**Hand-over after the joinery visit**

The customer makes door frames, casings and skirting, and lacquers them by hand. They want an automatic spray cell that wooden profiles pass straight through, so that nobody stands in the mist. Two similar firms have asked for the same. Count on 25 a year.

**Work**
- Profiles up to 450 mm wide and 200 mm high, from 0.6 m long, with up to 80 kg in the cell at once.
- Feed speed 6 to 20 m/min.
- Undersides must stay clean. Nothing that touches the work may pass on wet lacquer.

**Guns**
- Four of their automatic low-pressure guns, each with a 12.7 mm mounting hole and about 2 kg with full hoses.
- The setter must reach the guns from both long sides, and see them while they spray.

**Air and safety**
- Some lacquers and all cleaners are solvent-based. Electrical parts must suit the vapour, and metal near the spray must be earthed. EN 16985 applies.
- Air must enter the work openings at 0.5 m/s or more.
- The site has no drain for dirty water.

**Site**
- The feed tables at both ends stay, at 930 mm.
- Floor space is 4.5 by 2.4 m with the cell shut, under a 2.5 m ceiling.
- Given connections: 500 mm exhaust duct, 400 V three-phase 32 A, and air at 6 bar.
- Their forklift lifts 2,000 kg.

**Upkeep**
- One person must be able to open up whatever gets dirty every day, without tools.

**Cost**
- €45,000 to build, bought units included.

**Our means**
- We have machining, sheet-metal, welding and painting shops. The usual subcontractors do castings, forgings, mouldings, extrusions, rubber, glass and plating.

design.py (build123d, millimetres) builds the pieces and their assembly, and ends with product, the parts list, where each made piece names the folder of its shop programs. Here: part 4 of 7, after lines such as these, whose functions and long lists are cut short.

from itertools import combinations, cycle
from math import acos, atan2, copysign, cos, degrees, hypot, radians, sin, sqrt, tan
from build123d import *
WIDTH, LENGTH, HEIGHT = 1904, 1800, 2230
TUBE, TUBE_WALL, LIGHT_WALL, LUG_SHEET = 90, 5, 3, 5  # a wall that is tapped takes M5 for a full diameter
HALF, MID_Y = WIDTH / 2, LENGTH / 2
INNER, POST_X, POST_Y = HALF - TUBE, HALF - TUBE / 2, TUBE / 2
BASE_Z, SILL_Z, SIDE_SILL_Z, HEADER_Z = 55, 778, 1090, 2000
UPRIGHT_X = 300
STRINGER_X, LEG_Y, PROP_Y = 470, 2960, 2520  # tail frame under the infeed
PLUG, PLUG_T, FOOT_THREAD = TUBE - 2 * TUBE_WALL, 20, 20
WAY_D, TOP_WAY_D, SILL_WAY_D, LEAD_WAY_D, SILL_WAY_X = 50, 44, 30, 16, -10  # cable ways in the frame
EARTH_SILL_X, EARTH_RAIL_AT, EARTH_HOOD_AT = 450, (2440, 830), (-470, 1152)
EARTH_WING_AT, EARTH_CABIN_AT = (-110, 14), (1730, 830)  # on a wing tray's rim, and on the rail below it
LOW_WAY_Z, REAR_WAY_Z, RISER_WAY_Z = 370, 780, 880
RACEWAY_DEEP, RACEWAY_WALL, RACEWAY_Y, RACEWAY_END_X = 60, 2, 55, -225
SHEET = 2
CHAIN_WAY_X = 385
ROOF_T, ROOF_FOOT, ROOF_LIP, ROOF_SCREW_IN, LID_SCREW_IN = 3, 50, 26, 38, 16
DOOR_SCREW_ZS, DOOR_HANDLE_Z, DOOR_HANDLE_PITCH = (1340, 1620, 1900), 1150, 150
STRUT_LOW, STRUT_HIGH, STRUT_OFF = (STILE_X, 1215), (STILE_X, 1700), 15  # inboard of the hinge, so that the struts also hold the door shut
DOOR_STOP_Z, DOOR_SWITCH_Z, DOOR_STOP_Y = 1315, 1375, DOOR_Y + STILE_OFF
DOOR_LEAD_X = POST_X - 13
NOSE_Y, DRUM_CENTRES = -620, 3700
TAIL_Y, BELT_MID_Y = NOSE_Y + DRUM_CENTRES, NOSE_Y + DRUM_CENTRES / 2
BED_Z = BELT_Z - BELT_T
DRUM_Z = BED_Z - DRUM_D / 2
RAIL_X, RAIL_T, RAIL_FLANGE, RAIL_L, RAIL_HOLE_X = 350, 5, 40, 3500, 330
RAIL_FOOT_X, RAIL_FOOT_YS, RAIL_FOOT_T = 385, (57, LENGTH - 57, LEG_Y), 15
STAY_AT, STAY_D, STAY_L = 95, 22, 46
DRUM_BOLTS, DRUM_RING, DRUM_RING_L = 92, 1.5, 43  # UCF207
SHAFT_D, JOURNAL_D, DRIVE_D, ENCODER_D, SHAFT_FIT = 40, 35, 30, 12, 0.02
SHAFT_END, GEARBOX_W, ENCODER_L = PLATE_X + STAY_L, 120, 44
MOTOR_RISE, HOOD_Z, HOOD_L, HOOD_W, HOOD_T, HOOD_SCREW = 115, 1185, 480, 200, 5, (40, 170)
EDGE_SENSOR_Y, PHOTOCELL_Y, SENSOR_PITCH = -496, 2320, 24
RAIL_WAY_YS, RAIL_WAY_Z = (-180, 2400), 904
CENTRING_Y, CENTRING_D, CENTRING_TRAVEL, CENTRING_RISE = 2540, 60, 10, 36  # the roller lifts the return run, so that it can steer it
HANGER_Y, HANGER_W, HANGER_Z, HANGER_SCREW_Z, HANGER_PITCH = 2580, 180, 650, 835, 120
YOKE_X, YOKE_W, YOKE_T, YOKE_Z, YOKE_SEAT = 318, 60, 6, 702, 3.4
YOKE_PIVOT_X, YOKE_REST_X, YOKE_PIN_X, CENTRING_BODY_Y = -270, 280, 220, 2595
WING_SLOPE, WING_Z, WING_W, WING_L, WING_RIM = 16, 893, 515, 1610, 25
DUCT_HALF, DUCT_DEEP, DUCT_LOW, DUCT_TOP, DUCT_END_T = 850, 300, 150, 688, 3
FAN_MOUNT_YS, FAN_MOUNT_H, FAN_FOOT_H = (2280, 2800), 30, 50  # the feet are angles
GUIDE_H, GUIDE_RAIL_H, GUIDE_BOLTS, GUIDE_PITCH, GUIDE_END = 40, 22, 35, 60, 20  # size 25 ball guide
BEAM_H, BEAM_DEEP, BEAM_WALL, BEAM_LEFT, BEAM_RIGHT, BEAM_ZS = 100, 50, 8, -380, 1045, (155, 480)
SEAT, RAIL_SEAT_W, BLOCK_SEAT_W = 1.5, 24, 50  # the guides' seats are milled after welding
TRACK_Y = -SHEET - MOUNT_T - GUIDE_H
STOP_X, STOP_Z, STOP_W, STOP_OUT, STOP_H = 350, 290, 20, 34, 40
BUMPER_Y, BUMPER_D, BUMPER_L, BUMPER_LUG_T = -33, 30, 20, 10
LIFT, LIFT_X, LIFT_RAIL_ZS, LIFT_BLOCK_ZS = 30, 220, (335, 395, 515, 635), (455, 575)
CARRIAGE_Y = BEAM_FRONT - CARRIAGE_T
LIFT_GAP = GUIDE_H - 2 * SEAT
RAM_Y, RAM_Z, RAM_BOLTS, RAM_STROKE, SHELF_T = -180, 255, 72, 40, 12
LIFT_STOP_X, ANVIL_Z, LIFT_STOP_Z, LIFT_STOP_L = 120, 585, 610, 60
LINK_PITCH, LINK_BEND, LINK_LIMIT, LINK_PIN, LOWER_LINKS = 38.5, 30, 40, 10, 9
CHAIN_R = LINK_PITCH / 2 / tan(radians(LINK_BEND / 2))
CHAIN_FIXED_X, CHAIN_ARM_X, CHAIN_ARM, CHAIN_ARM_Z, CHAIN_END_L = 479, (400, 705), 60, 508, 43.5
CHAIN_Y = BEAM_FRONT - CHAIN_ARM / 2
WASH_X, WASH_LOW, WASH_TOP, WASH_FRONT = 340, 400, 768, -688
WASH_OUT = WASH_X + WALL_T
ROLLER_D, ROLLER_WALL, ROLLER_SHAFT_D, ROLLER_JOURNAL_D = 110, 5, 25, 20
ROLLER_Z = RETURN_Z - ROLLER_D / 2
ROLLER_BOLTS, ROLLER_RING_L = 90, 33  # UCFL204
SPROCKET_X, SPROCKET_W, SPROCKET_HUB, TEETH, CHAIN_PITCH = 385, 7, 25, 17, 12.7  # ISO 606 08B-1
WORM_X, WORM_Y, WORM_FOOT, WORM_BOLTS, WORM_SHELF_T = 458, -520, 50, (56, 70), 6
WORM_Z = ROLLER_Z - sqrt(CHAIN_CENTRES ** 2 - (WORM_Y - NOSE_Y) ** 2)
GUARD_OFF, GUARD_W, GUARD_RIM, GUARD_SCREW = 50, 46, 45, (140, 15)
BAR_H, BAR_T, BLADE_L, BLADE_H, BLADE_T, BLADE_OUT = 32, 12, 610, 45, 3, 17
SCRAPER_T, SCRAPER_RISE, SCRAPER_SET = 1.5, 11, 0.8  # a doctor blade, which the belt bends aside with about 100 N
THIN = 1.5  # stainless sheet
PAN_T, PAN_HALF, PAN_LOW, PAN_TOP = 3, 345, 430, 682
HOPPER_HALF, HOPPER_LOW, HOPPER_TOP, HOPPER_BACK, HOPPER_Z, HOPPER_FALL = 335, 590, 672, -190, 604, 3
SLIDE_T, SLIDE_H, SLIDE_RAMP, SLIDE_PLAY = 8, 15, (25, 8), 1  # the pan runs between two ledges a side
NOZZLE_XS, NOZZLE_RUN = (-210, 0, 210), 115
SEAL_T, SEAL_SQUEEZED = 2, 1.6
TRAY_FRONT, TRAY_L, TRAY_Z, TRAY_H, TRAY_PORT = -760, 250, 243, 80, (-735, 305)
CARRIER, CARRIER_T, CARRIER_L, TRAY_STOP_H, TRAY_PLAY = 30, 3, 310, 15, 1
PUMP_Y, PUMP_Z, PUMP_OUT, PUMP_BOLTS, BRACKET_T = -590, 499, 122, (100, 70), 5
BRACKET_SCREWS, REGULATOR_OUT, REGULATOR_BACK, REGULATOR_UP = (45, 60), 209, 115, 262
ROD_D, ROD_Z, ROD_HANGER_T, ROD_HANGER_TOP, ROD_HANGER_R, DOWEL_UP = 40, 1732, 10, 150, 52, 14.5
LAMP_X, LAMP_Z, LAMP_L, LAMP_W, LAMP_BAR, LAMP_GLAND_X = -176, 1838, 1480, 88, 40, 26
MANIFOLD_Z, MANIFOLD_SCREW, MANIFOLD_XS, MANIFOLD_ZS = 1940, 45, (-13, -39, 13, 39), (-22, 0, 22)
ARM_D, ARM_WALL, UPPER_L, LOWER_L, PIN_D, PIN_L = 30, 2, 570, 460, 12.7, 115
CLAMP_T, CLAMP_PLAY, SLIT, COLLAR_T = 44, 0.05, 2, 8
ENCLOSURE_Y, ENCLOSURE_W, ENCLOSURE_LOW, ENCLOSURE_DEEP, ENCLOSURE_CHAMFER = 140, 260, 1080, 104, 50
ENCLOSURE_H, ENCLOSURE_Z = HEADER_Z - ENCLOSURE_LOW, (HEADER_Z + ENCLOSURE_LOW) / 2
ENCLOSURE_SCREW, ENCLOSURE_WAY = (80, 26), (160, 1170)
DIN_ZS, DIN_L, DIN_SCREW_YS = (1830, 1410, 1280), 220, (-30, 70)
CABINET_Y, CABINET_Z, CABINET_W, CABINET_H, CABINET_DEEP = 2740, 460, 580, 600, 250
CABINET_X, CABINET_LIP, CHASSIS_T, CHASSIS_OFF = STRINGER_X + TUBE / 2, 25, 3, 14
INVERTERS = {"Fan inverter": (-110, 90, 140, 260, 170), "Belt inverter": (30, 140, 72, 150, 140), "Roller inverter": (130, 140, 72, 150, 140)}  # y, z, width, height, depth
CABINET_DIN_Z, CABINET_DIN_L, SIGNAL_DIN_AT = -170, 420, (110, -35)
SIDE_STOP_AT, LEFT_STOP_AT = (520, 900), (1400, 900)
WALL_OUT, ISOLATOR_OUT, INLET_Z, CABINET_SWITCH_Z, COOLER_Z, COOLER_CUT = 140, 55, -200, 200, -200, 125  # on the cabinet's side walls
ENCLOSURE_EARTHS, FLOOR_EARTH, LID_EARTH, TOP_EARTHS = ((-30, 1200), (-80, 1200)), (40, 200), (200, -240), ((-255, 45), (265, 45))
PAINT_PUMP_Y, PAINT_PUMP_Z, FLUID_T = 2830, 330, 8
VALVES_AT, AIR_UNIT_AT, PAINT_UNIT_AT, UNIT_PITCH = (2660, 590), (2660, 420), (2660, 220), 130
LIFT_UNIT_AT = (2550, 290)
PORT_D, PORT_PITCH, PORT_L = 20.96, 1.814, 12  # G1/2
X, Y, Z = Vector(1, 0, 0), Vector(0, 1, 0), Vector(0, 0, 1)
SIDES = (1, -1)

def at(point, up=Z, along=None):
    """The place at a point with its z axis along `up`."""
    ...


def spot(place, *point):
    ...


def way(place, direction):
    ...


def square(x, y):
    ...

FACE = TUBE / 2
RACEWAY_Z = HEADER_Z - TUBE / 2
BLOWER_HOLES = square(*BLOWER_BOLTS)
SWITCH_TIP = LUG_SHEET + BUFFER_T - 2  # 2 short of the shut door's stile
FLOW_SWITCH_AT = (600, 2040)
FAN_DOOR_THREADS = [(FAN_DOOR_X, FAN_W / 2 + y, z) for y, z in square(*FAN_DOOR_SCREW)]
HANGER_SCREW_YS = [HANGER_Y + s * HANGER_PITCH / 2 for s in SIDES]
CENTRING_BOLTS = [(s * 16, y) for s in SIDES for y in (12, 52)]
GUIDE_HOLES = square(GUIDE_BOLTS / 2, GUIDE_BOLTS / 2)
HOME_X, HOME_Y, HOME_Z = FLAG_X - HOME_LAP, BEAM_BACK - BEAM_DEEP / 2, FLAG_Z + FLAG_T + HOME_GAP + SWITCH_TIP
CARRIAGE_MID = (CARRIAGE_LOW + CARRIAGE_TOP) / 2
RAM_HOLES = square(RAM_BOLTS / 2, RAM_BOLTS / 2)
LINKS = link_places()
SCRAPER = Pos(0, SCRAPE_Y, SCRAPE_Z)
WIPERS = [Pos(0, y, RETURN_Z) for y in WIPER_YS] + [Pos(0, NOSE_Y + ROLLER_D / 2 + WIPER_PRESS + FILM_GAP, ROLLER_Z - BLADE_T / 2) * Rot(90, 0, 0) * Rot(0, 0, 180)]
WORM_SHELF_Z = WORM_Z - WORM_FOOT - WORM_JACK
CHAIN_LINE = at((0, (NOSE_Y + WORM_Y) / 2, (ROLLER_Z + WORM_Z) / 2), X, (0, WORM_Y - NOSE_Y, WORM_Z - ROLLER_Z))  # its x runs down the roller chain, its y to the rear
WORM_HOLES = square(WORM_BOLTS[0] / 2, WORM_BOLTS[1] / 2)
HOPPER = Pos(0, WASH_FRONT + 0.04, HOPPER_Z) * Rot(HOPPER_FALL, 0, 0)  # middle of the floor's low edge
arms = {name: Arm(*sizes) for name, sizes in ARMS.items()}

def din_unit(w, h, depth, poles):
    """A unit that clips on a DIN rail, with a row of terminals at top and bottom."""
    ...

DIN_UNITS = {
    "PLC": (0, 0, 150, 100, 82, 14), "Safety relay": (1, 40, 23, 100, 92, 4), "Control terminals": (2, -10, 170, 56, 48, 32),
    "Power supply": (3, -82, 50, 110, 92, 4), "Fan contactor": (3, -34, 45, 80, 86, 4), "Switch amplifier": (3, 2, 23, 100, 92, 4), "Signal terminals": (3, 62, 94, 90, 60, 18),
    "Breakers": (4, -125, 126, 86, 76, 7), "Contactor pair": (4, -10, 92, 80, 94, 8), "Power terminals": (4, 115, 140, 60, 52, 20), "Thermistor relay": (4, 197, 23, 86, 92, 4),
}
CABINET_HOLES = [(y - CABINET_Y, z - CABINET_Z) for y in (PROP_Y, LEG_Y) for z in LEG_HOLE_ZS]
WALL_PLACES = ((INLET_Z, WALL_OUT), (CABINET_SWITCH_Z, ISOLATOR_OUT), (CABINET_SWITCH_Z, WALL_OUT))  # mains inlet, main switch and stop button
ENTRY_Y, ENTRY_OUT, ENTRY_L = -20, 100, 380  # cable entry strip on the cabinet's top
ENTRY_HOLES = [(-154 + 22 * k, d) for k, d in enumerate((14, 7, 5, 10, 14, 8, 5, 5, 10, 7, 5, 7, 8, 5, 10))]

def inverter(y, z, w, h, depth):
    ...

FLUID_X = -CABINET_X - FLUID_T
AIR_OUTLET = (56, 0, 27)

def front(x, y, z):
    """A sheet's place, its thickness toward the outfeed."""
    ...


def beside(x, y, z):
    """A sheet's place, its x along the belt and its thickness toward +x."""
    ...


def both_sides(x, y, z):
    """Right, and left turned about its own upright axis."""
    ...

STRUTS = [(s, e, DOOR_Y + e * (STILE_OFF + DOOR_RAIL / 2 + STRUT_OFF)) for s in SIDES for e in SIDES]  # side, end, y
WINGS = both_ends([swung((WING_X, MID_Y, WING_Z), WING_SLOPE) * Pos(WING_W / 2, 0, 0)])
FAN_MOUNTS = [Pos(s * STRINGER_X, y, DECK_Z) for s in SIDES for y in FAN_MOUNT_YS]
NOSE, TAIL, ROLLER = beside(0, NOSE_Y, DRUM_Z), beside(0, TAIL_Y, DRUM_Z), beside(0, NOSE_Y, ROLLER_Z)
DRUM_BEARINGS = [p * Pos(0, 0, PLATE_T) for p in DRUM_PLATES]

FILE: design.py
GEARBOX = at((-SHAFT_END, TAIL_Y, DRUM_Z), -X, -Y)
ENCODER, SENSOR_BOX = (p * Pos(0, 0, STAY_L) for p in DRUM_BEARINGS[:2])
SENSORS = [Pos(-RAIL_HOLE_X, EDGE_SENSOR_Y, BED_Z), *both_sides(RAIL_HOLE_X, PHOTOCELL_Y, BED_Z)]
YOKE_POSTS = [Pos(x, CENTRING_Y, HANGER_Z) for x in (YOKE_PIVOT_X, YOKE_REST_X)]
CENTRING = Pos(YOKE_PIN_X, CENTRING_BODY_Y, HANGER_Z)
TRACKS = [at((0, TRACK_Y, z), Y, X) for z in BEAM_ZS]
BUMPERS = [at((s * (STOP_X - BUMPER_L), BUMPER_Y, STOP_Z), X * s, Y) for s in SIDES]
HOME = at((HOME_X, HOME_Y, HOME_Z), -Z)
TRACK_BLOCKS = [p * Pos(s * UPRIGHT_X, 0, 0) for p in TRACKS for s in SIDES]
LIFT_RAILS = [at((s * LIFT_X, CARRIAGE_Y + SEAT, CARRIAGE_MID), -Y, Z) for s in SIDES]
LIFT_RAIL_HOLES = [z - CARRIAGE_MID for z in LIFT_RAIL_ZS]
LIFT_BLOCKS = [p * Pos(z - CARRIAGE_MID, 0, 0) for p in LIFT_RAILS for z in LIFT_BLOCK_ZS]
RAM = Pos(0, RAM_Y, RAM_Z)
LIFT_STOPS = [Pos(s * LIFT_STOP_X, CARRIAGE_Y - LIFT_GAP / 2, 0) for s in SIDES]
ROLLER_BEARINGS = [at((s * WASH_OUT, NOSE_Y, ROLLER_Z), X * s, Y) for s in SIDES]
SPROCKETS = [ROLLER * Pos(0, 0, SPROCKET_X), at((SPROCKET_X + SPROCKET_W, WORM_Y, WORM_Z), -X, -Z)]
WORM, WORM_SHELF = Pos(WORM_X, WORM_Y, WORM_Z), Pos(WORM_X, WORM_Y, WORM_SHELF_Z)
GUARD = CHAIN_LINE * Pos(0, 0, WASH_OUT + GUARD_OFF)
CLAMP_STRIPS = [SCRAPER * Pos(0, -SCRAPER_T - THIN, 0), *[p * Pos(0, -BLADE_T, 0) for p in WIPERS]]
NOZZLES = [HOPPER * Pos(x, NOZZLE_RUN, THIN / 2 + SEAL_SQUEEZED) for x in NOZZLE_XS]
PAN_FACE = WASH_FRONT - PAN_T
PAN_LEDGES = [at((s * (WASH_X - SLIDE_T / 2), (WASH_FRONT + HOPPER_BACK) / 2, z), X * e, Y) for z, e in ((HOPPER_LOW, 1), (HOPPER_TOP + SLIDE_PLAY, -1)) for s in SIDES]
TRAY_STOPS = [at((s * WASH_X, y, z), Y * s, X * -s) for y, z in ((TRAY_FRONT - TRAY_PLAY - CARRIER_T / 2, TRAY_Z - CARRIER_T), (TRAY_FRONT + TRAY_L + TRAY_PLAY + CARRIER_T / 2, TRAY_Z)) for s in SIDES]
SUCTION = at((-HOPPER_HALF - SEAL_SQUEEZED, *TRAY_PORT), -X)
PUMP_BRACKETS = [Pos(-WASH_OUT, PUMP_Y, PUMP_Z - BRACKET_T), Pos(FLUID_X, PAINT_PUMP_Y, PAINT_PUMP_Z - BRACKET_T)]  # solvent, paint
PUMPS = [p * Pos(-PUMP_OUT, 0, BRACKET_T) for p in PUMP_BRACKETS]
REGULATORS = [p * Pos(-REGULATOR_OUT, REGULATOR_BACK, REGULATOR_UP + BRACKET_T) for p in PUMP_BRACKETS]
MANIFOLD = Pos(0, LENGTH - TUBE - ROD_HANGER_T, MANIFOLD_Z)
ENCLOSURE, CABINET = beside(HALF, ENCLOSURE_Y, ENCLOSURE_Z), beside(CABINET_X, CABINET_Y, CABINET_Z)
CHASSIS, CABINET_FACE = CABINET * Pos(0, 0, SHEET + CHASSIS_OFF + CHASSIS_T), CABINET * Pos(0, 0, CABINET_DEEP + SHEET)
DIN_RAILS = [ENCLOSURE * Pos(0, z - ENCLOSURE_Z, SHEET) for z in DIN_ZS] + [CHASSIS * Pos(*SIGNAL_DIN_AT), CHASSIS * Pos(0, CABINET_DIN_Z, 0)]
ENTRY = CABINET * at((ENTRY_Y, CABINET_H / 2, ENTRY_OUT), Y, X)
INLET, ISOLATOR, CABINET_STOP = (CABINET * at((CABINET_W / 2, z, out), X, -Z) for z, out in WALL_PLACES)
COOLER = CABINET * at((-CABINET_W / 2, COOLER_Z, WALL_OUT), -X, Z)
STOP_BOXES, FLOW_SWITCH = [beside(HALF + SHEET, *SIDE_STOP_AT), CABINET_STOP, at((-HALF - SHEET, *LEFT_STOP_AT), -X)], at((*FLOW_SWITCH_AT, DUCT_TOP), Z, Y)
VALVES, AIR_UNIT, PAINT_UNIT = (at((FLUID_X, *p), -X, -Y) for p in (VALVES_AT, AIR_UNIT_AT, PAINT_UNIT_AT))
ATOMISER, LIFT_UNIT = AIR_UNIT * Pos(AIR_OUTLET), at((FLUID_X, *LIFT_UNIT_AT), -X, Z)

# Earth points, bare of paint, each with its piece: six studs, then eight screws. The lug's barrel lies along x.
EARTHS = [
    ("Enclosure-1", ENCLOSURE * at((ENCLOSURE_EARTHS[0][0], ENCLOSURE_EARTHS[0][1] - ENCLOSURE_Z, SHEET), Z, -Y)),
    ("Enclosure lid-1", ENCLOSURE * at((ENCLOSURE_EARTHS[1][0], ENCLOSURE_EARTHS[1][1] - ENCLOSURE_Z, ENCLOSURE_DEEP - SHEET), -Z, -Y)),
    ("Cabinet floor-1", CABINET * at((FLOOR_EARTH[0], SHEET - CABINET_H / 2, FLOOR_EARTH[1]), Y, X)), ("Cabinet lid-1", CABINET * at((*LID_EARTH, CABINET_DEEP), -Z, Y)),
    *[("Cabinet top-1", CABINET * at((y, CABINET_H / 2, out), Y, -X)) for y, out in TOP_EARTHS],
    ("Right rail-1", at((RAIL_X, *EARTH_RAIL_AT), X, -Y)), *[("Tail sill-1", p) for p in both_sides(EARTH_SILL_X, LEG_Y, SILL_Z)],
    ("Motor hood-1", at((EARTH_HOOD_AT[0], TAIL_Y - HOOD_W / 2, EARTH_HOOD_AT[1]), -Y, -Z)),
    *[(f"Wing tray-{k}", wing * at((EARTH_WING_AT[0], e * WING_L / 2, EARTH_WING_AT[1]), Y * e, -X)) for k, (wing, e) in enumerate(zip(WINGS, SIDES), 1)],
    *[(f"{side} rail-1", at((s * RAIL_X, *EARTH_CABIN_AT), X * s, Z)) for s, side in zip(SIDES, ("Right", "Left"))]]
EARTH_STUDS, EARTH_SCREWS = EARTHS[:6], EARTHS[6:]

# Thread bushes, by what they carry: all but the last lie in the frame
BUSHES = {
    "struts": [at((s * STRUT_LOW[0], y + e * STRUT_OFF, STRUT_LOW[1]), Y * -e) for s, e, y in STRUTS],
    "rail feet": [Pos(s * RAIL_FOOT_X, y, SILL_Z) for y in RAIL_FOOT_YS for s in SIDES],
    "fan": FAN_MOUNTS,
    "cabinet and fluid panel": [at((s * CABINET_X, CABINET_Y + y, CABINET_Z + z), X * s) for s in SIDES for y, z in CABINET_HOLES],
    "centring hanger": [at((s * RAIL_X, y, HANGER_SCREW_Z), X * s) for s in SIDES for y in HANGER_SCREW_YS]}
FRAME_BUSHES = sum(map(len, BUSHES.values())) - len(BUSHES["centring hanger"])

# Grommets, each with the piece that it sits in
POST_WAYS = [
    *[(f"Front {side} post-1", at(Vector(s * POST_X, POST_Y, LOW_WAY_Z) + out * (FACE - TUBE_WALL), out)) for s, side in zip(SIDES, ("right", "left")) for out in (X * -s, Y)],
    *[(f"Rear {side} post-1", at(Vector(s * POST_X, LENGTH - POST_Y, z) + out * (FACE - TUBE_WALL), out)) for s, side in zip(SIDES, ("right", "left")) for out, z in ((-Y, REAR_WAY_Z), (Y, REAR_WAY_Z), (Y, RISER_WAY_Z))]]
TOP_WAYS = [(f"{end} left post-1", at((-INNER, y, RACEWAY_Z), -X)) for end, y in (("Front", RACEWAY_Y), ("Rear", LENGTH - RACEWAY_Y))]
SILL_WAYS = [("Right sill-1", at((POST_X + SILL_WAY_X, ENCLOSURE_WAY[0], SIDE_SILL_Z - FACE + s * (FACE - TUBE_WALL)), Z * s)) for s in SIDES]
LEAD_WAYS = [(f"{side} rail-1", at((s * (RAIL_X - RAIL_T), y, RAIL_WAY_Z), X * s)) for s, side in zip(SIDES, ("Right", "Left")) for y in RAIL_WAY_YS]
LEAD_WAYS.append(("Lamp hanger-1", at((LAMP_X + LAMP_GLAND_X, TUBE, RACEWAY_Z), Y)))
LEAD_WAYS += [(f"Rear {side} post-1", front(s * DOOR_LEAD_X, LENGTH - TUBE + TUBE_WALL, DOOR_SWITCH_Z)) for s, side in zip(SIDES, ("right", "left"))]
GROMMETS = {"Post grommet": POST_WAYS, "Raceway grommet": TOP_WAYS, "Sill grommet": SILL_WAYS, "Lead grommet": LEAD_WAYS}

COLLARS = [a.upper * Pos(0, 0, UPPER_L - COLLAR_T) for a in arms.values()] + [a.lower * Pos(0, 0, z) for z in (0, LOWER_L - COLLAR_T) for a in arms.values()]
TUBE_MOUTHS = [place * at((0, 0, z), up) for a in arms.values() for place, length in ((a.upper, UPPER_L), (a.lower, LOWER_L)) for z, up in ((0, Z), (length, -Z))]

PLACED = {}


def copies(name, piece, places):
    PLACED[name] = [place * piece for place in places]
    return PLACED[name]


def din(name):
    rail, x, *sizes = DIN_UNITS[name]
    return copies(name, din_unit(*sizes), [DIN_RAILS[rail] * Pos(x, 0, 0)])


def drive_unit(name):
    return copies(name, inverter(*INVERTERS[name]), [CHASSIS * Pos(*INVERTERS[name][:2])])


# ======== What the pieces are made of, and what is bought

GREY, STEEL, STAINLESS = "#cdd0d4 paint", "mild steel S235", "stainless steel 304"
CABIN_FRAME = [
    "Front right post", "Front left post", "Rear right post", "Rear left post", "End base", "End sill", "End header", "Side base", "Right sill", "Left sill", "Side header",
    "Bearer", "Front upright", "Mount boss", "Rear upright", "Stringer", "Leg", "Cabinet post", "Tail tie", "Tail sill", "Foot plug", "Right mullion", "Left mullion", "Raceway",
    "Ceiling ledge", "Right end ledge", "Left end ledge", "Ceiling beam", "Top tab", "Side tab", "Pane post", "Door stop", "Rod hanger", "Lamp hanger", "Lamp bar"]
BOXES, DUCT = ["Box wrap", "Box wall", "Box front", "Box rear"], ["Rear panel", "Cross duct", "Duct end", "Cartridge guide", "Port collar"]
BED = ["Right rail", "Left rail", "Cross tube", "Slider bed", "Rail foot", "Jack lug"]
TROLLEY = ["Trolley beam", "Beam tie", "Track stop", "Home flag", "Carriage plate", "Ram shelf", "Shelf gusset", "Lift stop lug", "Chain arm"]
WASH_BOX = ["Wash back", "Right wash side", "Left wash side", "Ram lug", "Lift anvil", "Knob lug", "Pan ledge", "Tray carrier", "Tray stop", "Trolley handle", "Motor shelf"]
MOUNTS, NIP_GUARD = ["Mount plate", "Chain rest", "Lock lug", "Buffer lug", "Home lug"], ["Drum guard", "Drum guard end", "Nip plate"]
TROUGHS, PAN = ["Trough", "Trough end", "Chute"], ["Pan front", "Hopper floor", "Hopper cheek", "Drain elbow", "Feed pipe", "Drop pipe"]
TRAY, CABINET_BODY = ["Tray wrap", "Right tray cheek", "Left tray cheek"], ["Cabinet", "Cabinet top", "Cabinet floor"]
MADE = [
    (STEEL, GREY, CABIN_FRAME + BOXES + DUCT + BED + TROLLEY + MOUNTS + NIP_GUARD + CABINET_BODY + [
        "Thread bush", "Front panel", "Coupling recess", "Right panel", "Left panel", "Infill", "Roof end", "Roof side", "Roof sheet", "Door rail", "Door stile", "Hatch", "Motor hood",
        "Centring hanger", "Yoke", "Pump bracket", "Enclosure", "Enclosure lid", "Cabinet lid", "Fluid panel", "Drum plate"]),
    (STEEL, "#dfe9f5 paint", ["Ceiling grid"]),
    (STEEL, "blackened steel", ["Nose shell", "Nose shaft", "Drive shell", "Drive shaft", "Drum disc"]),
    (STEEL, "chrome", ["Roller shell", "Roller shaft", "Roller disc", "Roof rod"]),
    (STEEL, "zinc steel", ["Stay", "Yoke post"]),
    ("galvanised steel DX51D", "zinc steel", ["Wing tray", "Chassis plate"]),
    (STAINLESS, "stainless steel", WASH_BOX + TROUGHS + PAN + TRAY + [
        "Recess frame", "Long edge cover", "Short edge cover", "Right infeed cover", "Left infeed cover", "Rear chain guard", "Front chain guard", "Blade bar", "Clamp strip", "Upper tube", "Lower tube", "Gun pin"]),
    ("aluminium 6061-T6", "aluminium", ["Shoulder clamp", "Elbow clamp", "Gun clamp"]),  # bare, so that arms and guns are earthed through the roof rod
    ("acetal (POM)", "white plastic", ["Scraper blade", "Door prop"]),
    ("rubber FKM", "black rubber", ["Wiper blade"]),
]
A2 = {"material": "stainless steel", "finish": "stainless steel"}
STANDARD = {
    "CLINCH M5": ["Clinch nut"],
    "ISO2338 6x20": ["Rod dowel"],
    "ISO4017 M6x20": ["Blade screw"],
    "ISO4017 M10x60": ["Lift stop screw"],
    "ISO4017 M12x90": ["Jack screw"],
    "ISO4026 M5x5": ["Collar set screw"],
    "ISO4026 M5x6": ["Encoder set screw"],
    "ISO4026 M6x6": ["Drum set screw", "Roller set screw"],
    "ISO4026 M6x10": ["Sprocket set screw", "Gun set screw"],
    "ISO4026 M6x45": ["Worm gearbox screw"],
    "ISO4032 M5": ["Earth nut"],
    "ISO4032 M6": ["Worm gearbox nut"],
    "ISO4032 M12": ["Jack nut"],
    "ISO4035 M10": ["Lift stop nut"],
    "ISO4035 M12": ["Nozzle nut"],
    "ISO4035 M12x1": ["Door switch nut", "Home switch nut"],
    "ISO4035 M16x1.5": ["Coupling nut", "Suction nut"],
    "ISO4035 M20": ["Foot nut"],
    "ISO4762 M5x8": ["Regulator screw", "Earth screw"],
    "ISO4762 M5x10": ["Lamp screw", "Roof screw", "Hatch screw"],
    "ISO4762 M5x20": ["Cable entry screw"],
    "ISO4762 M5x30": ["Sensor screw"],
    "ISO4762 M6x10": ["Unit screw"],
    "ISO4762 M6x12": ["Centring screw"],
    "ISO4762 M6x16": ["Lift block screw", "Handle screw", "Pump screw"],
    "ISO4762 M6x20": ["Track rail screw", "Lift rail screw", "Drum guard screw"],
    "ISO4762 M6x25": ["Tilt screw", "Door handle screw"],
    "ISO4762 M6x40": ["Swivel screw"],
    "ISO4762 M6x60": ["Guard screw"],
    "ISO4762 M8x16": ["Fan screw", "Fan door screw", "Hood screw", "Hanger screw", "Bracket screw", "Manifold screw"],
    "ISO4762 M8x20": ["Yoke post screw", "Axle screw", "Fluid panel screw"],
    "ISO4762 M8x25": ["Rail foot screw"],
    "ISO4762 M8x30": ["Cabinet screw"],
    "ISO4762 M8x40": ["Upper tube screw"],
    "ISO4762 M8x50": ["Shoulder screw"],
    "ISO4762 M10x20": ["Shaft screw"],
    "ISO4762 M10x22": ["Roller bearing screw"],
    "ISO4762 M10x25": ["Lift cylinder screw"],
    "ISO4762 M10x100": ["Elbow bolt"],
    "ISO4762 M12x30": ["Plate bolt", "Drum bearing screw", "Mount bolt", "Lift rod screw", "Rod screw"],
    "ISO4762 M12x60": ["Nose stay screw"],
    "ISO4762 M12x70": ["Gearbox stay screw"],
    "ISO7089 M6": ["Worm gearbox washer"],
    "ISO7089 M12": ["Plate washer"],
    "ISO7380 M5x8": ["Cover screw", "DIN rail screw", "Recess screw"],
    "ISO7380 M5x10": ["End panel screw", "Side panel screw", "Post screw", "Roof sheet screw", "Upper hinge screw", "Lower hinge screw", "Box screw", "Cable chain screw", "Chain arm screw", "Enclosure screw", "Inverter screw", "Inlet screw", "Cabinet lid screw", "Switch screw"],
    "ISO7380 M6x10": ["Ceiling fan screw"],
    "ISO7380 M6x20": ["Door pane screw", "Bar screw"],
    "ISO7380 M8x20": ["Pane screw"],
    "ISO7040 M10": ["Elbow nut"],
    "ISO10642 M6x20": ["Track block screw"],
    "STUD M5x12": ["Earth stud"],
}
# Screws that clamp about one diameter or less stretch too little to stay tight beside the fans and pumps. They are ordered with a
# nylon patch on the thread, which can be undone and used again, and does no harm to plastic cases.
PATCH = " with nylon patch lock to DIN 267-28"
PATCHED = [
    "End panel screw", "Side panel screw", "Post screw", "Recess screw", "Lamp screw", "Roof screw", "Roof sheet screw", "Ceiling fan screw", "Upper hinge screw", "Lower hinge screw",
    "Box screw", "Hatch screw", "Fan door screw", "Fan screw", "Shaft screw", "Hood screw", "Cover screw", "Hanger screw", "Yoke post screw", "Axle screw", "Centring screw",
    "Cable chain screw", "Chain arm screw", "Handle screw", "Bracket screw", "Pump screw", "Regulator screw", "Rod screw", "Manifold screw", "Lift rod screw",
    "Enclosure screw", "DIN rail screw", "Inverter screw", "Cabinet lid screw", "Switch screw", "Earth screw", "Fluid panel screw", "Unit screw"]


def tapped(d, points, direction, depth, pitch=None, male=False):
    """Threads of a bought unit, from the points along the direction."""
    pitch = pitch or {5: 0.8, 6: 1, 8: 1.25, 10: 1.5, 12: 1.75, 20: 2.5}[d]
    starts = [Vector(*p) for p in points]
    return [{"male": male, "d": d, "pitch": pitch, "from": [*p], "to": [*(p + direction * depth)]} for p in starts]


def stud(d, z, length, pitch=None):
    return tapped(d, [(0, 0, z)], Z, length, pitch, male=True)


def unit(name, material, **parts):
    """A bought unit; each part is given as finish, grams and threads."""
    return {part.replace("_", " "): {"bought": name, "material": material, "finish": finish, "grams": grams, **({"threads": threads[0]} if threads else {})} for part, (finish, grams, *threads) in parts.items()}


ZINC, BLACK, MOTOR_GREY, BRIGHT, CASE = "zinc steel", "black plastic", "#8d949b paint", "stainless steel", "light grey plastic"
GUIDE_THREADS = tapped(6, [(x, y, GUIDE_H) for x, y in GUIDE_HOLES], -Z, 10)
SWITCH_THREAD = stud(12, SWITCH_TIP, -SWITCH_TIP - 14, 1)
BOUGHT = {
    **unit("levelling foot M20 x 110, base 74", "steel", Levelling_foot=(ZINC, 620, stud(FOOT_THREAD, 28, 82))),
    **unit("ribbed tube plug 90 x 90", "LDPE", Tube_cap=(CASE, 35)),
    **unit("ribbed tube plug 100 x 50", "LDPE", Beam_cap=(CASE, 22)),
    **unit("Ex LED tube lamp 230 V 36 W IP66, with slotted lugs", "PC", Lamp=("white plastic", 2800)),
    **unit("bulkhead tee M16x1.5 with self-sealing air coupling", "brass", Coupling=("nickel", 90, stud(16, 0, 15, 1.5))),
    **unit("blanking plug for a 16 hole", "LDPE", Blanking_plug=("dark grey plastic", 1)),
    **unit("rubber grommet for a 12 hole", "rubber", Switch_grommet=("black rubber", 1)),
    **unit("rubber grommet for a 40 hole", "rubber", Panel_grommet=("black rubber", 4)),
    **unit("rubber grommet for a 50 hole in 5 thick", "rubber", Post_grommet=("black rubber", 7)),
    **unit("rubber grommet for a 44 hole in 5 thick", "rubber", Raceway_grommet=("black rubber", 6)),
    **unit("rubber grommet for a 30 hole in 5 thick", "rubber", Sill_grommet=("grey rubber", 4)),
    **unit("rubber grommet for a 16 hole in 5 thick", "rubber", Lead_grommet=("grey rubber", 2)),
    **unit("sealing grommet IP67 for a 28 hole and a 14 cable", "rubber", Enclosure_grommet=("black rubber", 3)),
    **unit("axial fan 400 with external rotor motor 230 V 180 W", "steel", Ceiling_fan_frame=("dark grey paint", 4800, tapped(6, BLOWER_HOLES, -Z, 8)), Ceiling_fan_rotor=("black paint", 1900)),
    **unit("ceiling filter mat F5, 20 thick", "felt", Ceiling_mat=("#b4d0f2 felt", 240)),
    **unit("toughened glass 8, cut and drilled", "glass", End_pane=("clear", 35500)),
    **unit("toughened glass 6, cut and drilled", "glass", Door_pane=("clear", 18300)),
    **unit("nylon flanged bush 8.4 x 10, flange 24 x 1.6", "PA6", Pane_seat=("white plastic", 0.9)),
    **unit("nylon flanged bush 6.4 x 8, flange 18 x 3", "PA6", Door_pane_seat=("white plastic", 0.9)),
    **unit("nylon flanged bush 6.4 x 8, flange 18 x 1.6", "PA6", Door_handle_washer=("white plastic", 0.5)),
    **unit("large nylon washer 8.4 x 24 x 2", "PA6", Pane_washer=("white plastic", 0.9)),
    **unit("large nylon washer 6.4 x 18 x 1.6", "PA6", Door_pane_washer=("white plastic", 0.4)),
    **unit("self-adhesive warning edge strip 52 x 2", "foam", Warning_strip=("#f0dc1e plastic", 25)),
    **unit("bridge handle, M6 at 150", "PA6", Door_handle=(BLACK, 70, tapped(6, [(s * DOOR_HANDLE_PITCH / 2, 0) for s in SIDES], Z, 14))),
    **unit("bridge handle, counterbored for M6 at 150", "PA6", Door_grip=(BLACK, 80)),
    **unit("butt hinge 60 x 72 with stop", "stainless steel", Upper_hinge_leaf=(BRIGHT, 90), Lower_hinge_leaf=(BRIGHT, 70)),
    **unit("gas spring 10/22, stroke 350, length 800, 220 N, with eyes", "steel", Strut_tube=("#9aa0a6 paint", 420), Strut_rod=("chrome", 290)),
    **unit("shoulder screw ISO 7379 10 x 20, M8", "steel", Upper_strut_screw=("blackened steel", 26, stud(8, 0, -13)), Lower_strut_screw=("blackened steel", 26, stud(8, 0, -13))),
    **unit("shoulder screw ISO 7379 10 x 10, M8", "steel", Yoke_screw=("blackened steel", 20, stud(8, 0, -13))),
    **unit("self-adhesive stop pad 36 x 30 x 8", "PA6", Door_buffer=(BLACK, 10)),
    **unit("Ex ia inductive safety switch M12, NAMUR", "brass", Door_switch=("nickel", 20, SWITCH_THREAD)),
    **unit("Ex ia inductive switch M12, NAMUR, range 4", "brass", Home_switch=("nickel", 20, SWITCH_THREAD)),
    **unit("pleated card paint filter", "card", Pleated_filter=("#d9d6d0 card", 900)),
    **unit("dry filter cartridge 852 x 528 x 48", "felt", Cartridge=("white felt", 1600)),
    **unit("non-sparking centrifugal fan 12000 m3/h, outlet 498 outside, with motor 400 V 5.5 kW", "steel", Fan_casing=(GREY, 76700, tapped(8, FAN_DOOR_THREADS, -X, 16)), Fan_door=(GREY, 1300),
           Fan_motor=(MOTOR_GREY, 46000), Fan_impeller=("aluminium", 19000)),
    **unit("anti-vibration mount 40 x 30, M8", "rubber", Fan_mount=("black rubber", 90, stud(8, 0, -20) + tapped(8, [(0, 0, FAN_MOUNT_H)], -Z, 10))),
    **unit("self-adhesive EPDM foam seal 20 x 10", "foam", Port_seal=("black foam", 45)),
    **unit("self-adhesive EPDM foam seal 20 x 15", "foam", Fan_seal=("black foam", 50)),
    **unit("rubber buffer 30 x 20, M8", "rubber", Track_buffer=("black rubber", 30, stud(8, 0, -BUMPER_LUG_T))),
    **unit("weld nut DIN 929 M12", "steel", Plate_nut=(GREY, 14, tapped(12, [(0, 0)], Z, 10))),
    **unit("flange ball bearing unit UCF207", "steel", Drum_bearing=("#b9bec4 paint", 950), Drum_bearing_insert=("steel", 480, tapped(6, [(0, JOURNAL_D / 2, DRUM_RING + DRUM_RING_L - 4.5)], Y, 6))),
    **unit("flange ball bearing unit UCFL204, stainless", "stainless steel", Roller_bearing=(BRIGHT, 320), Roller_bearing_insert=(BRIGHT, 160, tapped(6, [(0, ROLLER_JOURNAL_D / 2, ROLLER_RING_L - 4.5)], Y, 6))),
    **unit("rubber drum lagging 3, ground with a crown", "rubber NBR", Lagging=("black rubber", 1000)),
    **unit("antistatic polyolefin conveyor belt 600 x 2", "rubber", Belt=("#f1f0ec plastic", 10500)),
    **unit("parallel key DIN 6885 A 8 x 7 x 70", "steel", Drive_key=("steel", 30)),
    **unit("parallel key DIN 6885 A 6 x 6 x 18", "steel", Sprocket_key=("steel", 5)),
    **unit("shaft-mounted gear motor 400 V 0.75 kW, 25:1", "cast iron", Belt_gearbox=(MOTOR_GREY, 13000, tapped(8, [(s * HOOD_SCREW[0], HOOD_SCREW[1], 2) for s in SIDES], Z, 16)),
           Belt_motor=(MOTOR_GREY, 10500), Belt_gearbox_output=("steel", 1500)),
    **unit("shaft end washer 10.5 x 40 x 4", "steel", Shaft_washer=(ZINC, 37)),
    **unit("Ex hollow shaft encoder 24 V, 1024 pulses, with torque arm", "aluminium", Encoder=("#a9c4dc paint", 260), Encoder_hub=(BRIGHT, 50, tapped(5, [(0, ENCODER_D / 2, ENCODER_L - 4)], Y, 6))),
    **unit("Ex sensor junction box 24 V, with cable glands", "PA6", Sensor_box=("#a9c4dc plastic", 140)),
    **unit("Ex belt edge sensor 24 V", "ABS", Edge_sensor=(CASE, 110)),
    **unit("through-beam photocell 24 V", "ABS", Photocell=("dark grey plastic", 60)),
    **unit("rubber-coated conveyor roller 60 x 616 with bearings, axle tapped M8", "steel", Centring_roller=("black rubber", 2900),
           Centring_axle=(ZINC, 2000, [t for s in SIDES for t in tapped(8, [(0, 0, s * (YOKE_X - YOKE_T))], Z * -s, 18)])),
    **unit("compact air cylinder 32 x 20, 6 bar", "aluminium", Centring_cylinder=("aluminium", 330, tapped(6, CENTRING_BOLTS, Z, 11)), Centring_rod=("chrome", 180)),
    **unit("low-friction compact air cylinder 80 x 40 with restrictors and piloted check valve", "aluminium", Lift_cylinder=("aluminium", 1600, tapped(10, RAM_HOLES, Z, 18)), Lift_rod=("chrome", 480, tapped(12, [(0, 0, WASH_LOW - SHELF_T - RAM_Z)], -Z, 22))),
    **unit("linear ball guide size 25 x 1420", "steel", Track_rail=("steel", 4540), Track_block=("steel", 510, GUIDE_THREADS)),
    **unit("linear ball guide size 25 x 340", "steel", Lift_rail=("steel", 1090), Lift_block=("steel", 510, GUIDE_THREADS)),
    **unit("energy chain 54 x 38 with pivoting end brackets", "PA6", Fixed_chain_end=(BLACK, 25), Outer_chain_link=(BLACK, 22), Inner_chain_link=(BLACK, 22), Moving_chain_end=(BLACK, 30)),
    **unit("V-ring 25, FKM", "rubber FKM", Shaft_seal=("black rubber", 3)),
    **unit("sprocket 08B-1, 17 teeth, bore 20 with keyway", "steel", Sprocket=(ZINC, 300, tapped(6, [(-ROLLER_JOURNAL_D / 2, 0, 17)], -X, 10))),
    **unit("roller chain 08B-1, 84 links, nickel plated", "steel", Roller_chain=("nickel", 750)),
    **unit("spacer sleeve 6.4 x 14 x 50", "stainless steel", Guard_spacer=(BRIGHT, 48)),
    **unit("Ex db worm gear motor 400 V 0.18 kW, 40:1, with thermistors", "aluminium", Worm_gearbox=("#9ba6b2 paint", 2300, tapped(6, [(x, y, -WORM_FOOT) for x, y in WORM_HOLES], Z, 14)),
           Worm_output=("steel", 700), Roller_motor=(MOTOR_GREY, 4200)),
    **unit("flat fan nozzle, 120 degrees, M12", "stainless steel", Nozzle=(BRIGHT, 28, stud(12, 0, -12))),
    **unit("FKM sealing washer 12 x 18 x 2", "rubber FKM", Nozzle_seal=("black rubber", 0.4)),
    **unit("FKM sealing washer 16 x 22 x 2", "rubber FKM", Suction_seal=("black rubber", 0.5)),
    **unit("bonded seal 6.7 x 11 x 1, stainless with FKM lip", "stainless steel", Handle_seal=(BRIGHT, 0.4)),
    **unit("hose ferrule 20", "stainless steel", Hose_ferrule=(BRIGHT, 30)),
    **unit("capillary tee 10", "stainless steel", Pipe_tee=(BRIGHT, 40)),
    **unit("capillary hexagon sleeve 10", "stainless steel", Pipe_gland=(BRIGHT, 12)),
    **unit("latch handle, M6 at 101", "PA6", Lower_handle_foot=(BLACK, 25, tapped(6, [(0, 0)], Z, 14)), Upper_handle_foot=(BLACK, 55, tapped(6, [(0, 0)], Z, 14)), Handle_grip=(BRIGHT, 60)),
    **unit("star knob DIN 6336, M8 x 16", "PA6", Star_knob=(BLACK, 55, stud(8, 0, -16))),
    **unit("bulkhead hose union M16x1.5 with strainer", "stainless steel", Suction_fitting=(BRIGHT, 75, stud(16, 0, -14, 1.5))),
    **unit("air diaphragm pump 1/2 inch, PTFE diaphragms, 6 bar", "aluminium", Pump=("aluminium", 3900, tapped(6, square(PUMP_BOLTS[0] / 2, PUMP_BOLTS[1] / 2), Z, 12) + tapped(PORT_D, [(0, 0)], Z, PORT_L + 3, PORT_PITCH))),
    **unit("three-way L-port valve G1/2, PTFE seats, hose tails 19", "stainless steel", Change_over_valve=(BRIGHT, 750, stud(PORT_D, 0, PORT_L, PORT_PITCH)), Change_over_handle=(BRIGHT, 130)),
    **unit("air filter regulator G1/4 with gauge", "aluminium", Regulator=("#c3c9cc paint", 380), Regulator_knob=("dark grey plastic", 50)),
    **unit("paint and air manifold for four guns", "stainless steel", Gun_manifold=(BRIGHT, 1500)),
    **unit("set collar 30 x 40 x 8", "stainless steel", Tube_collar=(BRIGHT, 34, tapped(5, [(0, ARM_D / 2, COLLAR_T / 2)], Y, 5))),
    **unit("ribbed edge bush for tube 30 x 2", "LDPE", Tube_bush=(CASE, 1.2)),
    **unit("automatic low-pressure spray gun", "stainless steel", Spray_gun=("#9db4d6 paint", 900, tapped(6, [(0, 0, -PIN_D / 2)], -Z, 16 - PIN_D / 2))),
    **unit("7 inch touch panel 24 V 8 W", "ABS", Touch_screen=("dark grey plastic", 600)),
    **unit("push button 22, 24 V", "PA6", Push_button=("dark grey plastic", 35)),
    **unit("DIN rail TH 35 x 7.5, 220 long", "steel", Control_rail=(ZINC, 75)),
    **unit("DIN rail TH 35 x 7.5, 420 long", "steel", Power_rail=(ZINC, 145)),
    **unit("PLC 24 V 12 W, 24 in, 16 out, counter, RS-485", "ABS", PLC=("dark grey plastic", 550)),
    **unit("power supply 230 V to 24 V 5 A", "aluminium", Power_supply=("aluminium", 600)),
    **unit("two-channel safety relay 24 V", "ABS", Safety_relay=("yellow plastic", 190)),
    **unit("terminal strip 2.5 mm2 with earth terminals", "PA6", Control_terminals=(CASE, 260)),
    **unit("double-deck terminal strip 1.5 mm2, 36 poles", "PA6", Signal_terminals=(CASE, 240)),
    **unit("contactor 230 V 9 A, 24 V coil", "PA6", Fan_contactor=("dark grey plastic", 420)),
    **unit("Ex i safety switch amplifier 24 V, three channels", "ABS", Switch_amplifier=("#5d84b4 plastic", 160)),
    **unit("terminal strip 6 mm2 with earth terminals", "PA6", Power_terminals=(CASE, 330)),
    **unit("circuit breakers 400 V: 3-pole 20 A, 3-pole 6 A, 1-pole 10 A", "PA6", Breakers=("white plastic", 850)),
    **unit("safety contactors 400 V 9 A, 24 V coils", "PA6", Contactor_pair=("dark grey plastic", 900)),
    **unit("thermistor trip relay 24 V for Ex motors, with manual reset", "ABS", Thermistor_relay=(CASE, 130)),
    **unit("frequency inverter 400 V 5.5 kW 13 A", "ABS", Fan_inverter=("dark grey plastic", 3600)),
    **unit("frequency inverter 400 V 0.75 kW 2.5 A", "ABS", Belt_inverter=("dark grey plastic", 1100)),
    **unit("frequency inverter 400 V 0.37 kW 1.3 A", "ABS", Roller_inverter=("dark grey plastic", 1000)),
    **unit("spacer sleeve 8.4 x 16 x 14", "steel", Chassis_spacer=(ZINC, 16)),
    **unit("cable entry strip with strain relief", "PA6", Cable_entry=(BLACK, 190)),
    **unit("filter fan 150 x 150, 230 V 19 W, 55 m3/h, with finger guard", "ABS", Filter_fan=(CASE, 800)),
    **unit("ring terminal DIN 46234 5-6", "copper", Earth_lug=("nickel", 1.5)),
    **unit("mains inlet IEC 60309 400 V 32 A", "PA6", Mains_inlet=("red plastic", 220)),
    **unit("emergency stop station 24 V, two contacts", "PC", Stop_box=("yellow plastic", 130), Stop_button=("red plastic", 25)),
    **unit("main switch 400 V 32 A, lockable", "PA6", Isolator=("red plastic", 240)),
    **unit("differential pressure switch 24 V, 50 to 500 Pa", "PC", Flow_switch=(CASE, 150)),
    **unit("solenoid valve island 24 V, ten valves, with sensor inputs", "aluminium", Valve_island=("aluminium", 1100)),
    **unit("air service unit G1/2 with dump valve 24 V", "aluminium", Air_service_unit=("#5d84b4 paint", 1000, tapped(PORT_D, [AIR_OUTLET], -X, PORT_L + 3, PORT_PITCH))),
    **unit("regulator G1/2 with gauge and solenoid valve 24 V, 2500 l/min", "aluminium", Atomising_valve=("#5d84b4 paint", 450, tapped(PORT_D, [(0, 0, 0)], -X, PORT_L, PORT_PITCH, male=True))),
    **unit("relieving precision regulator G1/8 with gauge and reverse flow", "aluminium", Lift_regulator=("#c3c9cc paint", 330)),
    **unit("paint filter and pressure regulator", "stainless steel", Paint_regulator=(BRIGHT, 1500)),
}


# ======== Copies, joins and steps of assembly

def each(*names):
    return [f"{name}-{k + 1}" for name in names for k in range(len(PLACED[name]))]


def some(names, *numbers):
    """The copies with these numbers, of a piece or of a list of pieces."""
    return [f"{name}-{k}" for name in ([names] if isinstance(names, str) else names) for k in numbers]


def run(names, k, count):
    """The k-th run of so many copies."""
    return some(names, *range(k * count - count + 1, k * count + 1))


def shape(copy):
    name, number = copy.rsplit("-", 1)
    return PLACED[name][int(number) - 1]

def clinched():
    """The sheets that are too thin to tap, each with the place of a self-clinching nut behind one of its screws."""
    sheets = [
        ("Enclosure-1", each("Enclosure screw"), 2 * SHEET), ("Enclosure-1", run("DIN rail screw", 1, 6), 1 + SHEET), ("Cabinet top-1", each("Cable entry screw"), 12 + SHEET),
        ("Cabinet-1", each("Inlet screw"), 5 + SHEET), ("Cabinet-1", each("Cabinet lid screw"), 2 * SHEET), ("Right panel-1", some("Switch screw", 1, 2), 3 + SHEET),
        ("Cabinet-1", some("Switch screw", 3, 4, 7, 8), 3 + SHEET), ("Left panel-1", some("Switch screw", 5, 6), 3 + SHEET), ("Cross duct-1", some("Switch screw", 9, 10), 3 + SHEET),
        ("Front panel-1", each("Recess screw"), 2 * SHEET), *[(f"Wing tray-{k}", some("Earth screw", 4 + k), 1 + SHEET) for k in (1, 2)],
        ("Chassis plate-1", each("Inverter screw"), 2 + CHASSIS_T), ("Chassis plate-1", some("DIN rail screw", 7, 8, 9, 10), 1 + CHASSIS_T),
        *[(f"Duct end-{k}", run("Hatch screw", k, 4), SHEET + DUCT_END_T) for k in (1, 2)],
        *[(lip, some("Roof sheet screw", *numbers), SHEET + ROOF_T) for lip, numbers in (("Roof end-1", (1, 2, 3, 4)), ("Roof end-2", (9, 10, 11, 12)), ("Roof side-1", (5, 7, 14, 16)), ("Roof side-2", (6, 8, 13, 15)))]]
    return [(sheet, shape(screw).location * at((0, 0, -grip), -Z)) for sheet, screws, grip in sheets for screw in screws]


def seams(weldment):
    """A weld wherever two pieces of the weldment lie against each other."""
    boxes = {copy: shape(copy).bounding_box() for copy in weldment}
    laps = lambda a, b: sorted(min(p, q) - max(r, s) for p, q, r, s in zip(a.max, b.max, a.min, b.min))
    near = [(a, b) for a, b in combinations(weldment, 2) if (lap := laps(boxes[a], boxes[b]))[0] > -0.6 and lap[1] > 1]
    return [[a, b, "weld"] for a, b in near if shape(a).distance_to(shape(b)) < 0.6]


def pairs(firsts, seconds, how):
    """Joins the copies one to one, or all the first to a single second."""
    return [[a, b, how] for a, b in zip(firsts, cycle(seconds))]


def put(what, *moves):
    """A step of assembly; the moves lead from the place outward."""
    what = [what] if isinstance(what, str) else what
    if len(moves) == 1:
        return {"put": what, "from": [*moves[0].normalized()], "travel": moves[0].length}
    return {"put": what, "path": [[*move] for move in moves]} if moves else {"put": what}


def axial(*lists, travel=45, axis=Z, then=()):
    """Steps that put copies in along their own axes: screws, nuts, washers. `then` leads on, out of a tight place."""
    steps = []
    for listed in lists:
        ways = {}
        for copy in each(listed) if isinstance(listed, str) else listed:
            ways.setdefault(tuple(round(c, 5) + 0 for c in way(shape(copy).location, axis)), []).append(copy)
        steps += [put(alike, Vector(direction) * travel, *then) for direction, alike in ways.items()]
    return steps


def group(name, steps, *moves):
    """What is built aside, and then put in as one."""
    return [{"group": name, "steps": steps}, put(f"@{name}", *moves)]


def with_nuts(sheet, *moves):
    """A sheet gets its self-clinching nuts and studs before it is put in."""
    nuts, studs = ([copy for copy, (host, _) in zip(each(name), hosts) if host == sheet] for name, hosts in (("Clinch nut", clinched()), ("Earth stud", EARTH_STUDS)))
    return group(f"{sheet} with nuts", [put(sheet), *axial(nuts, travel=15), *axial(studs, travel=15, axis=-Z)], *moves)


def earthed(k, *then):
    """The lug goes on the k-th earth point, and is screwed down."""
    return axial(some("Earth lug", k), [each("Earth nut", "Earth screw")[k - 1]], travel=20, then=then)


def hinge(name, on, moves, at, axis, **more):
    return {"name": name, "type": "hinge", "on": on, "moves": moves, "at": [*Vector(at)], "axis": [*Vector(axis)], **more}


def slide(name, on, moves, at, axis, **more):
    return {**hinge(name, on, moves, at, axis, **more), "type": "slide"}


def turn_slide(name, on, moves, at, axis, **more):
    return {**hinge(name, on, moves, at, axis, **more), "type": "turn-slide"}


# ======== Cables and hoses

LEAD, GREY_LEAD, AIR_HOSE, PAINT_HOSE, EARTH_WIRE = "black rubber", "#a4a8ad plastic", "#7fa3d4 plastic", "#c9ccd0 plastic", "#8fb82e plastic"
LANE_Z, UNDER_Z, CROSSING_Z = 830, 725, 705  # over the cabinet, under the conveyor, across the duct's top
POST_LANES = [(0, 11), (13, 2), (-13, 2), (8, -11), (-8, -11), (0, -2), (0, -16)]  # side by side in a post's cable way


def cable(d, finish, *corners, bend=None):
    """A cable through corners (x, y, z) or (x, y, z, radius), and along the x axis of places. A body's name among them holds from there on."""
    body, points = "frame", []
    for corner in corners:
        if isinstance(corner, str):
            body = corner
        elif isinstance(corner, Location):
            points.append((body, corner.position, way(corner, X)))
        else:
            x, y, z, *radius = corner
            points.append((body, Vector(x, y, z), radius[0] if radius else bend or 3.6 * d))
    runs = [b[1] - a[1] for a, b in zip(points, points[1:])]
    through = [(*points[0][:2], runs[0])]
    for k, ((body, corner, radius), before, after) in enumerate(zip(points[1:], runs, runs[1:]), 1):
        if isinstance(radius, Vector):
            through.append((body, corner, radius))
            continue
        room = min(before.length / (2 if k > 1 else 1.05), after.length / (2 if k < len(runs) - 1 else 1.05))
        cut = min(room, max(2 * d, radius * tan(radians(before.get_angle(after) / 2))))
        for sign, run in ((-1, before), (1, after)):
            point = corner + run.normalized() * (sign * cut)
            if (point - through[-1][1]).length > 3:
                through.append((body, point, run))
    through.append((*points[-1][:2], runs[-1]))
    return {"d": d, "finish": finish, "through": [[body, [round(c, 1) for c in point], [round(c, 4) for c in run.normalized()]] for body, point, run in through]}


def hose(d, finish, *corners):
    """A free hose takes its bends as wide as they go."""
    return cable(d, finish, *corners, bend=1000)


def terminal(name, along, top):
    """A terminal of a unit on a DIN rail, in its upper or lower row."""
    rail, middle, _, h, depth, _ = DIN_UNITS[name]
    return spot(DIN_RAILS[rail], middle + along, top * 0.375 * h, 0.7 * depth)


def from_cabinet(k, *corners, source=None, inboard=False, finish=GREY_LEAD):
    """The cable in the k-th hole of the entry strip: from an inverter, a terminal or the signal terminals, up through the strip and on."""
    x, y, z = spot(ENTRY, ENTRY_HOLES[k][0], 0, 0)
    if isinstance(source, str):
        _, middle, _, h, _ = INVERTERS[source]
        inside = [(x, y, CABINET_Z + middle + h / 2)]
    else:
        end = source or terminal("Signal terminals", 6 * k - 42, 1)
        inside = [end, (x + 115, end.Y, end.Z), (x + 115, y, end.Z + 130), (x + 115, y, z - 55), (x, y, z - 55)]
    lane = x + 110 + 12 * k
    outside = [(x - 150, y, LANE_Z), (x - 150, y, UNDER_Z)] if inboard else [(lane, y, LANE_Z), (lane, RAIL_WAY_YS[1] + 30, LANE_Z)]
    return cable(ENTRY_HOLES[k][1], finish, *inside, (x, y, LANE_Z), *outside, *corners)


def side_gap(side, lane):
    """Through a rear post into the gap behind the side panel."""
    x, z = side * POST_X + POST_LANES[lane][0], REAR_WAY_Z + POST_LANES[lane][1]
    return [(x, LENGTH + 70, z), (x, LENGTH - 200, z)]


def front_gap(side, lane):
    """From the side gap through a front post, to behind the front panel."""
    a, z = POST_LANES[lane][0], LOW_WAY_Z + POST_LANES[lane][1]
    return [(side * POST_X + a, 300, z), (side * POST_X + a, POST_Y - side * a, z)]


def to_trolley(lane):
    """From the right rear post through the front panel and the energy chain to the trolley's arm."""
    a, b = POST_LANES[lane]
    y, low = CHAIN_Y + a, CHAIN_ARM_Z - 2 * CHAIN_R + 0.6 * b
    links = [item for k, place in enumerate(LINKS[:-1], 1) for item in (f"link {k}", place * Pos(LINK_PITCH / 2, a, 0.6 * b))]
    x, z, behind, turn = CHAIN_WAY_X + 0.8 * a, LOW_WAY_Z + 0.8 * b, -38 - a / 2, UPRIGHT_X + a / 2
    return [
        *side_gap(1, lane), *front_gap(1, lane), (x, POST_Y - a, z), (x, behind, z), (turn, behind, z), (turn, y, low),
        LINKS[0] * Pos(-CHAIN_END_L / 2, a, 0.6 * b), *links, "trolley", LINKS[-1] * Pos(CHAIN_END_L / 2, a, 0.6 * b)], y, CHAIN_ARM_Z - 0.6 * b


def in_rail(side, start):
    """Inside a conveyor rail from the nose to the infeed."""
    near, far = RAIL_WAY_YS
    return [(side * start, near, RAIL_WAY_Z), (side * (RAIL_HOLE_X - 8), near, RAIL_WAY_Z), (side * (RAIL_HOLE_X - 8), far, RAIL_WAY_Z), (side * start, far, RAIL_WAY_Z)]
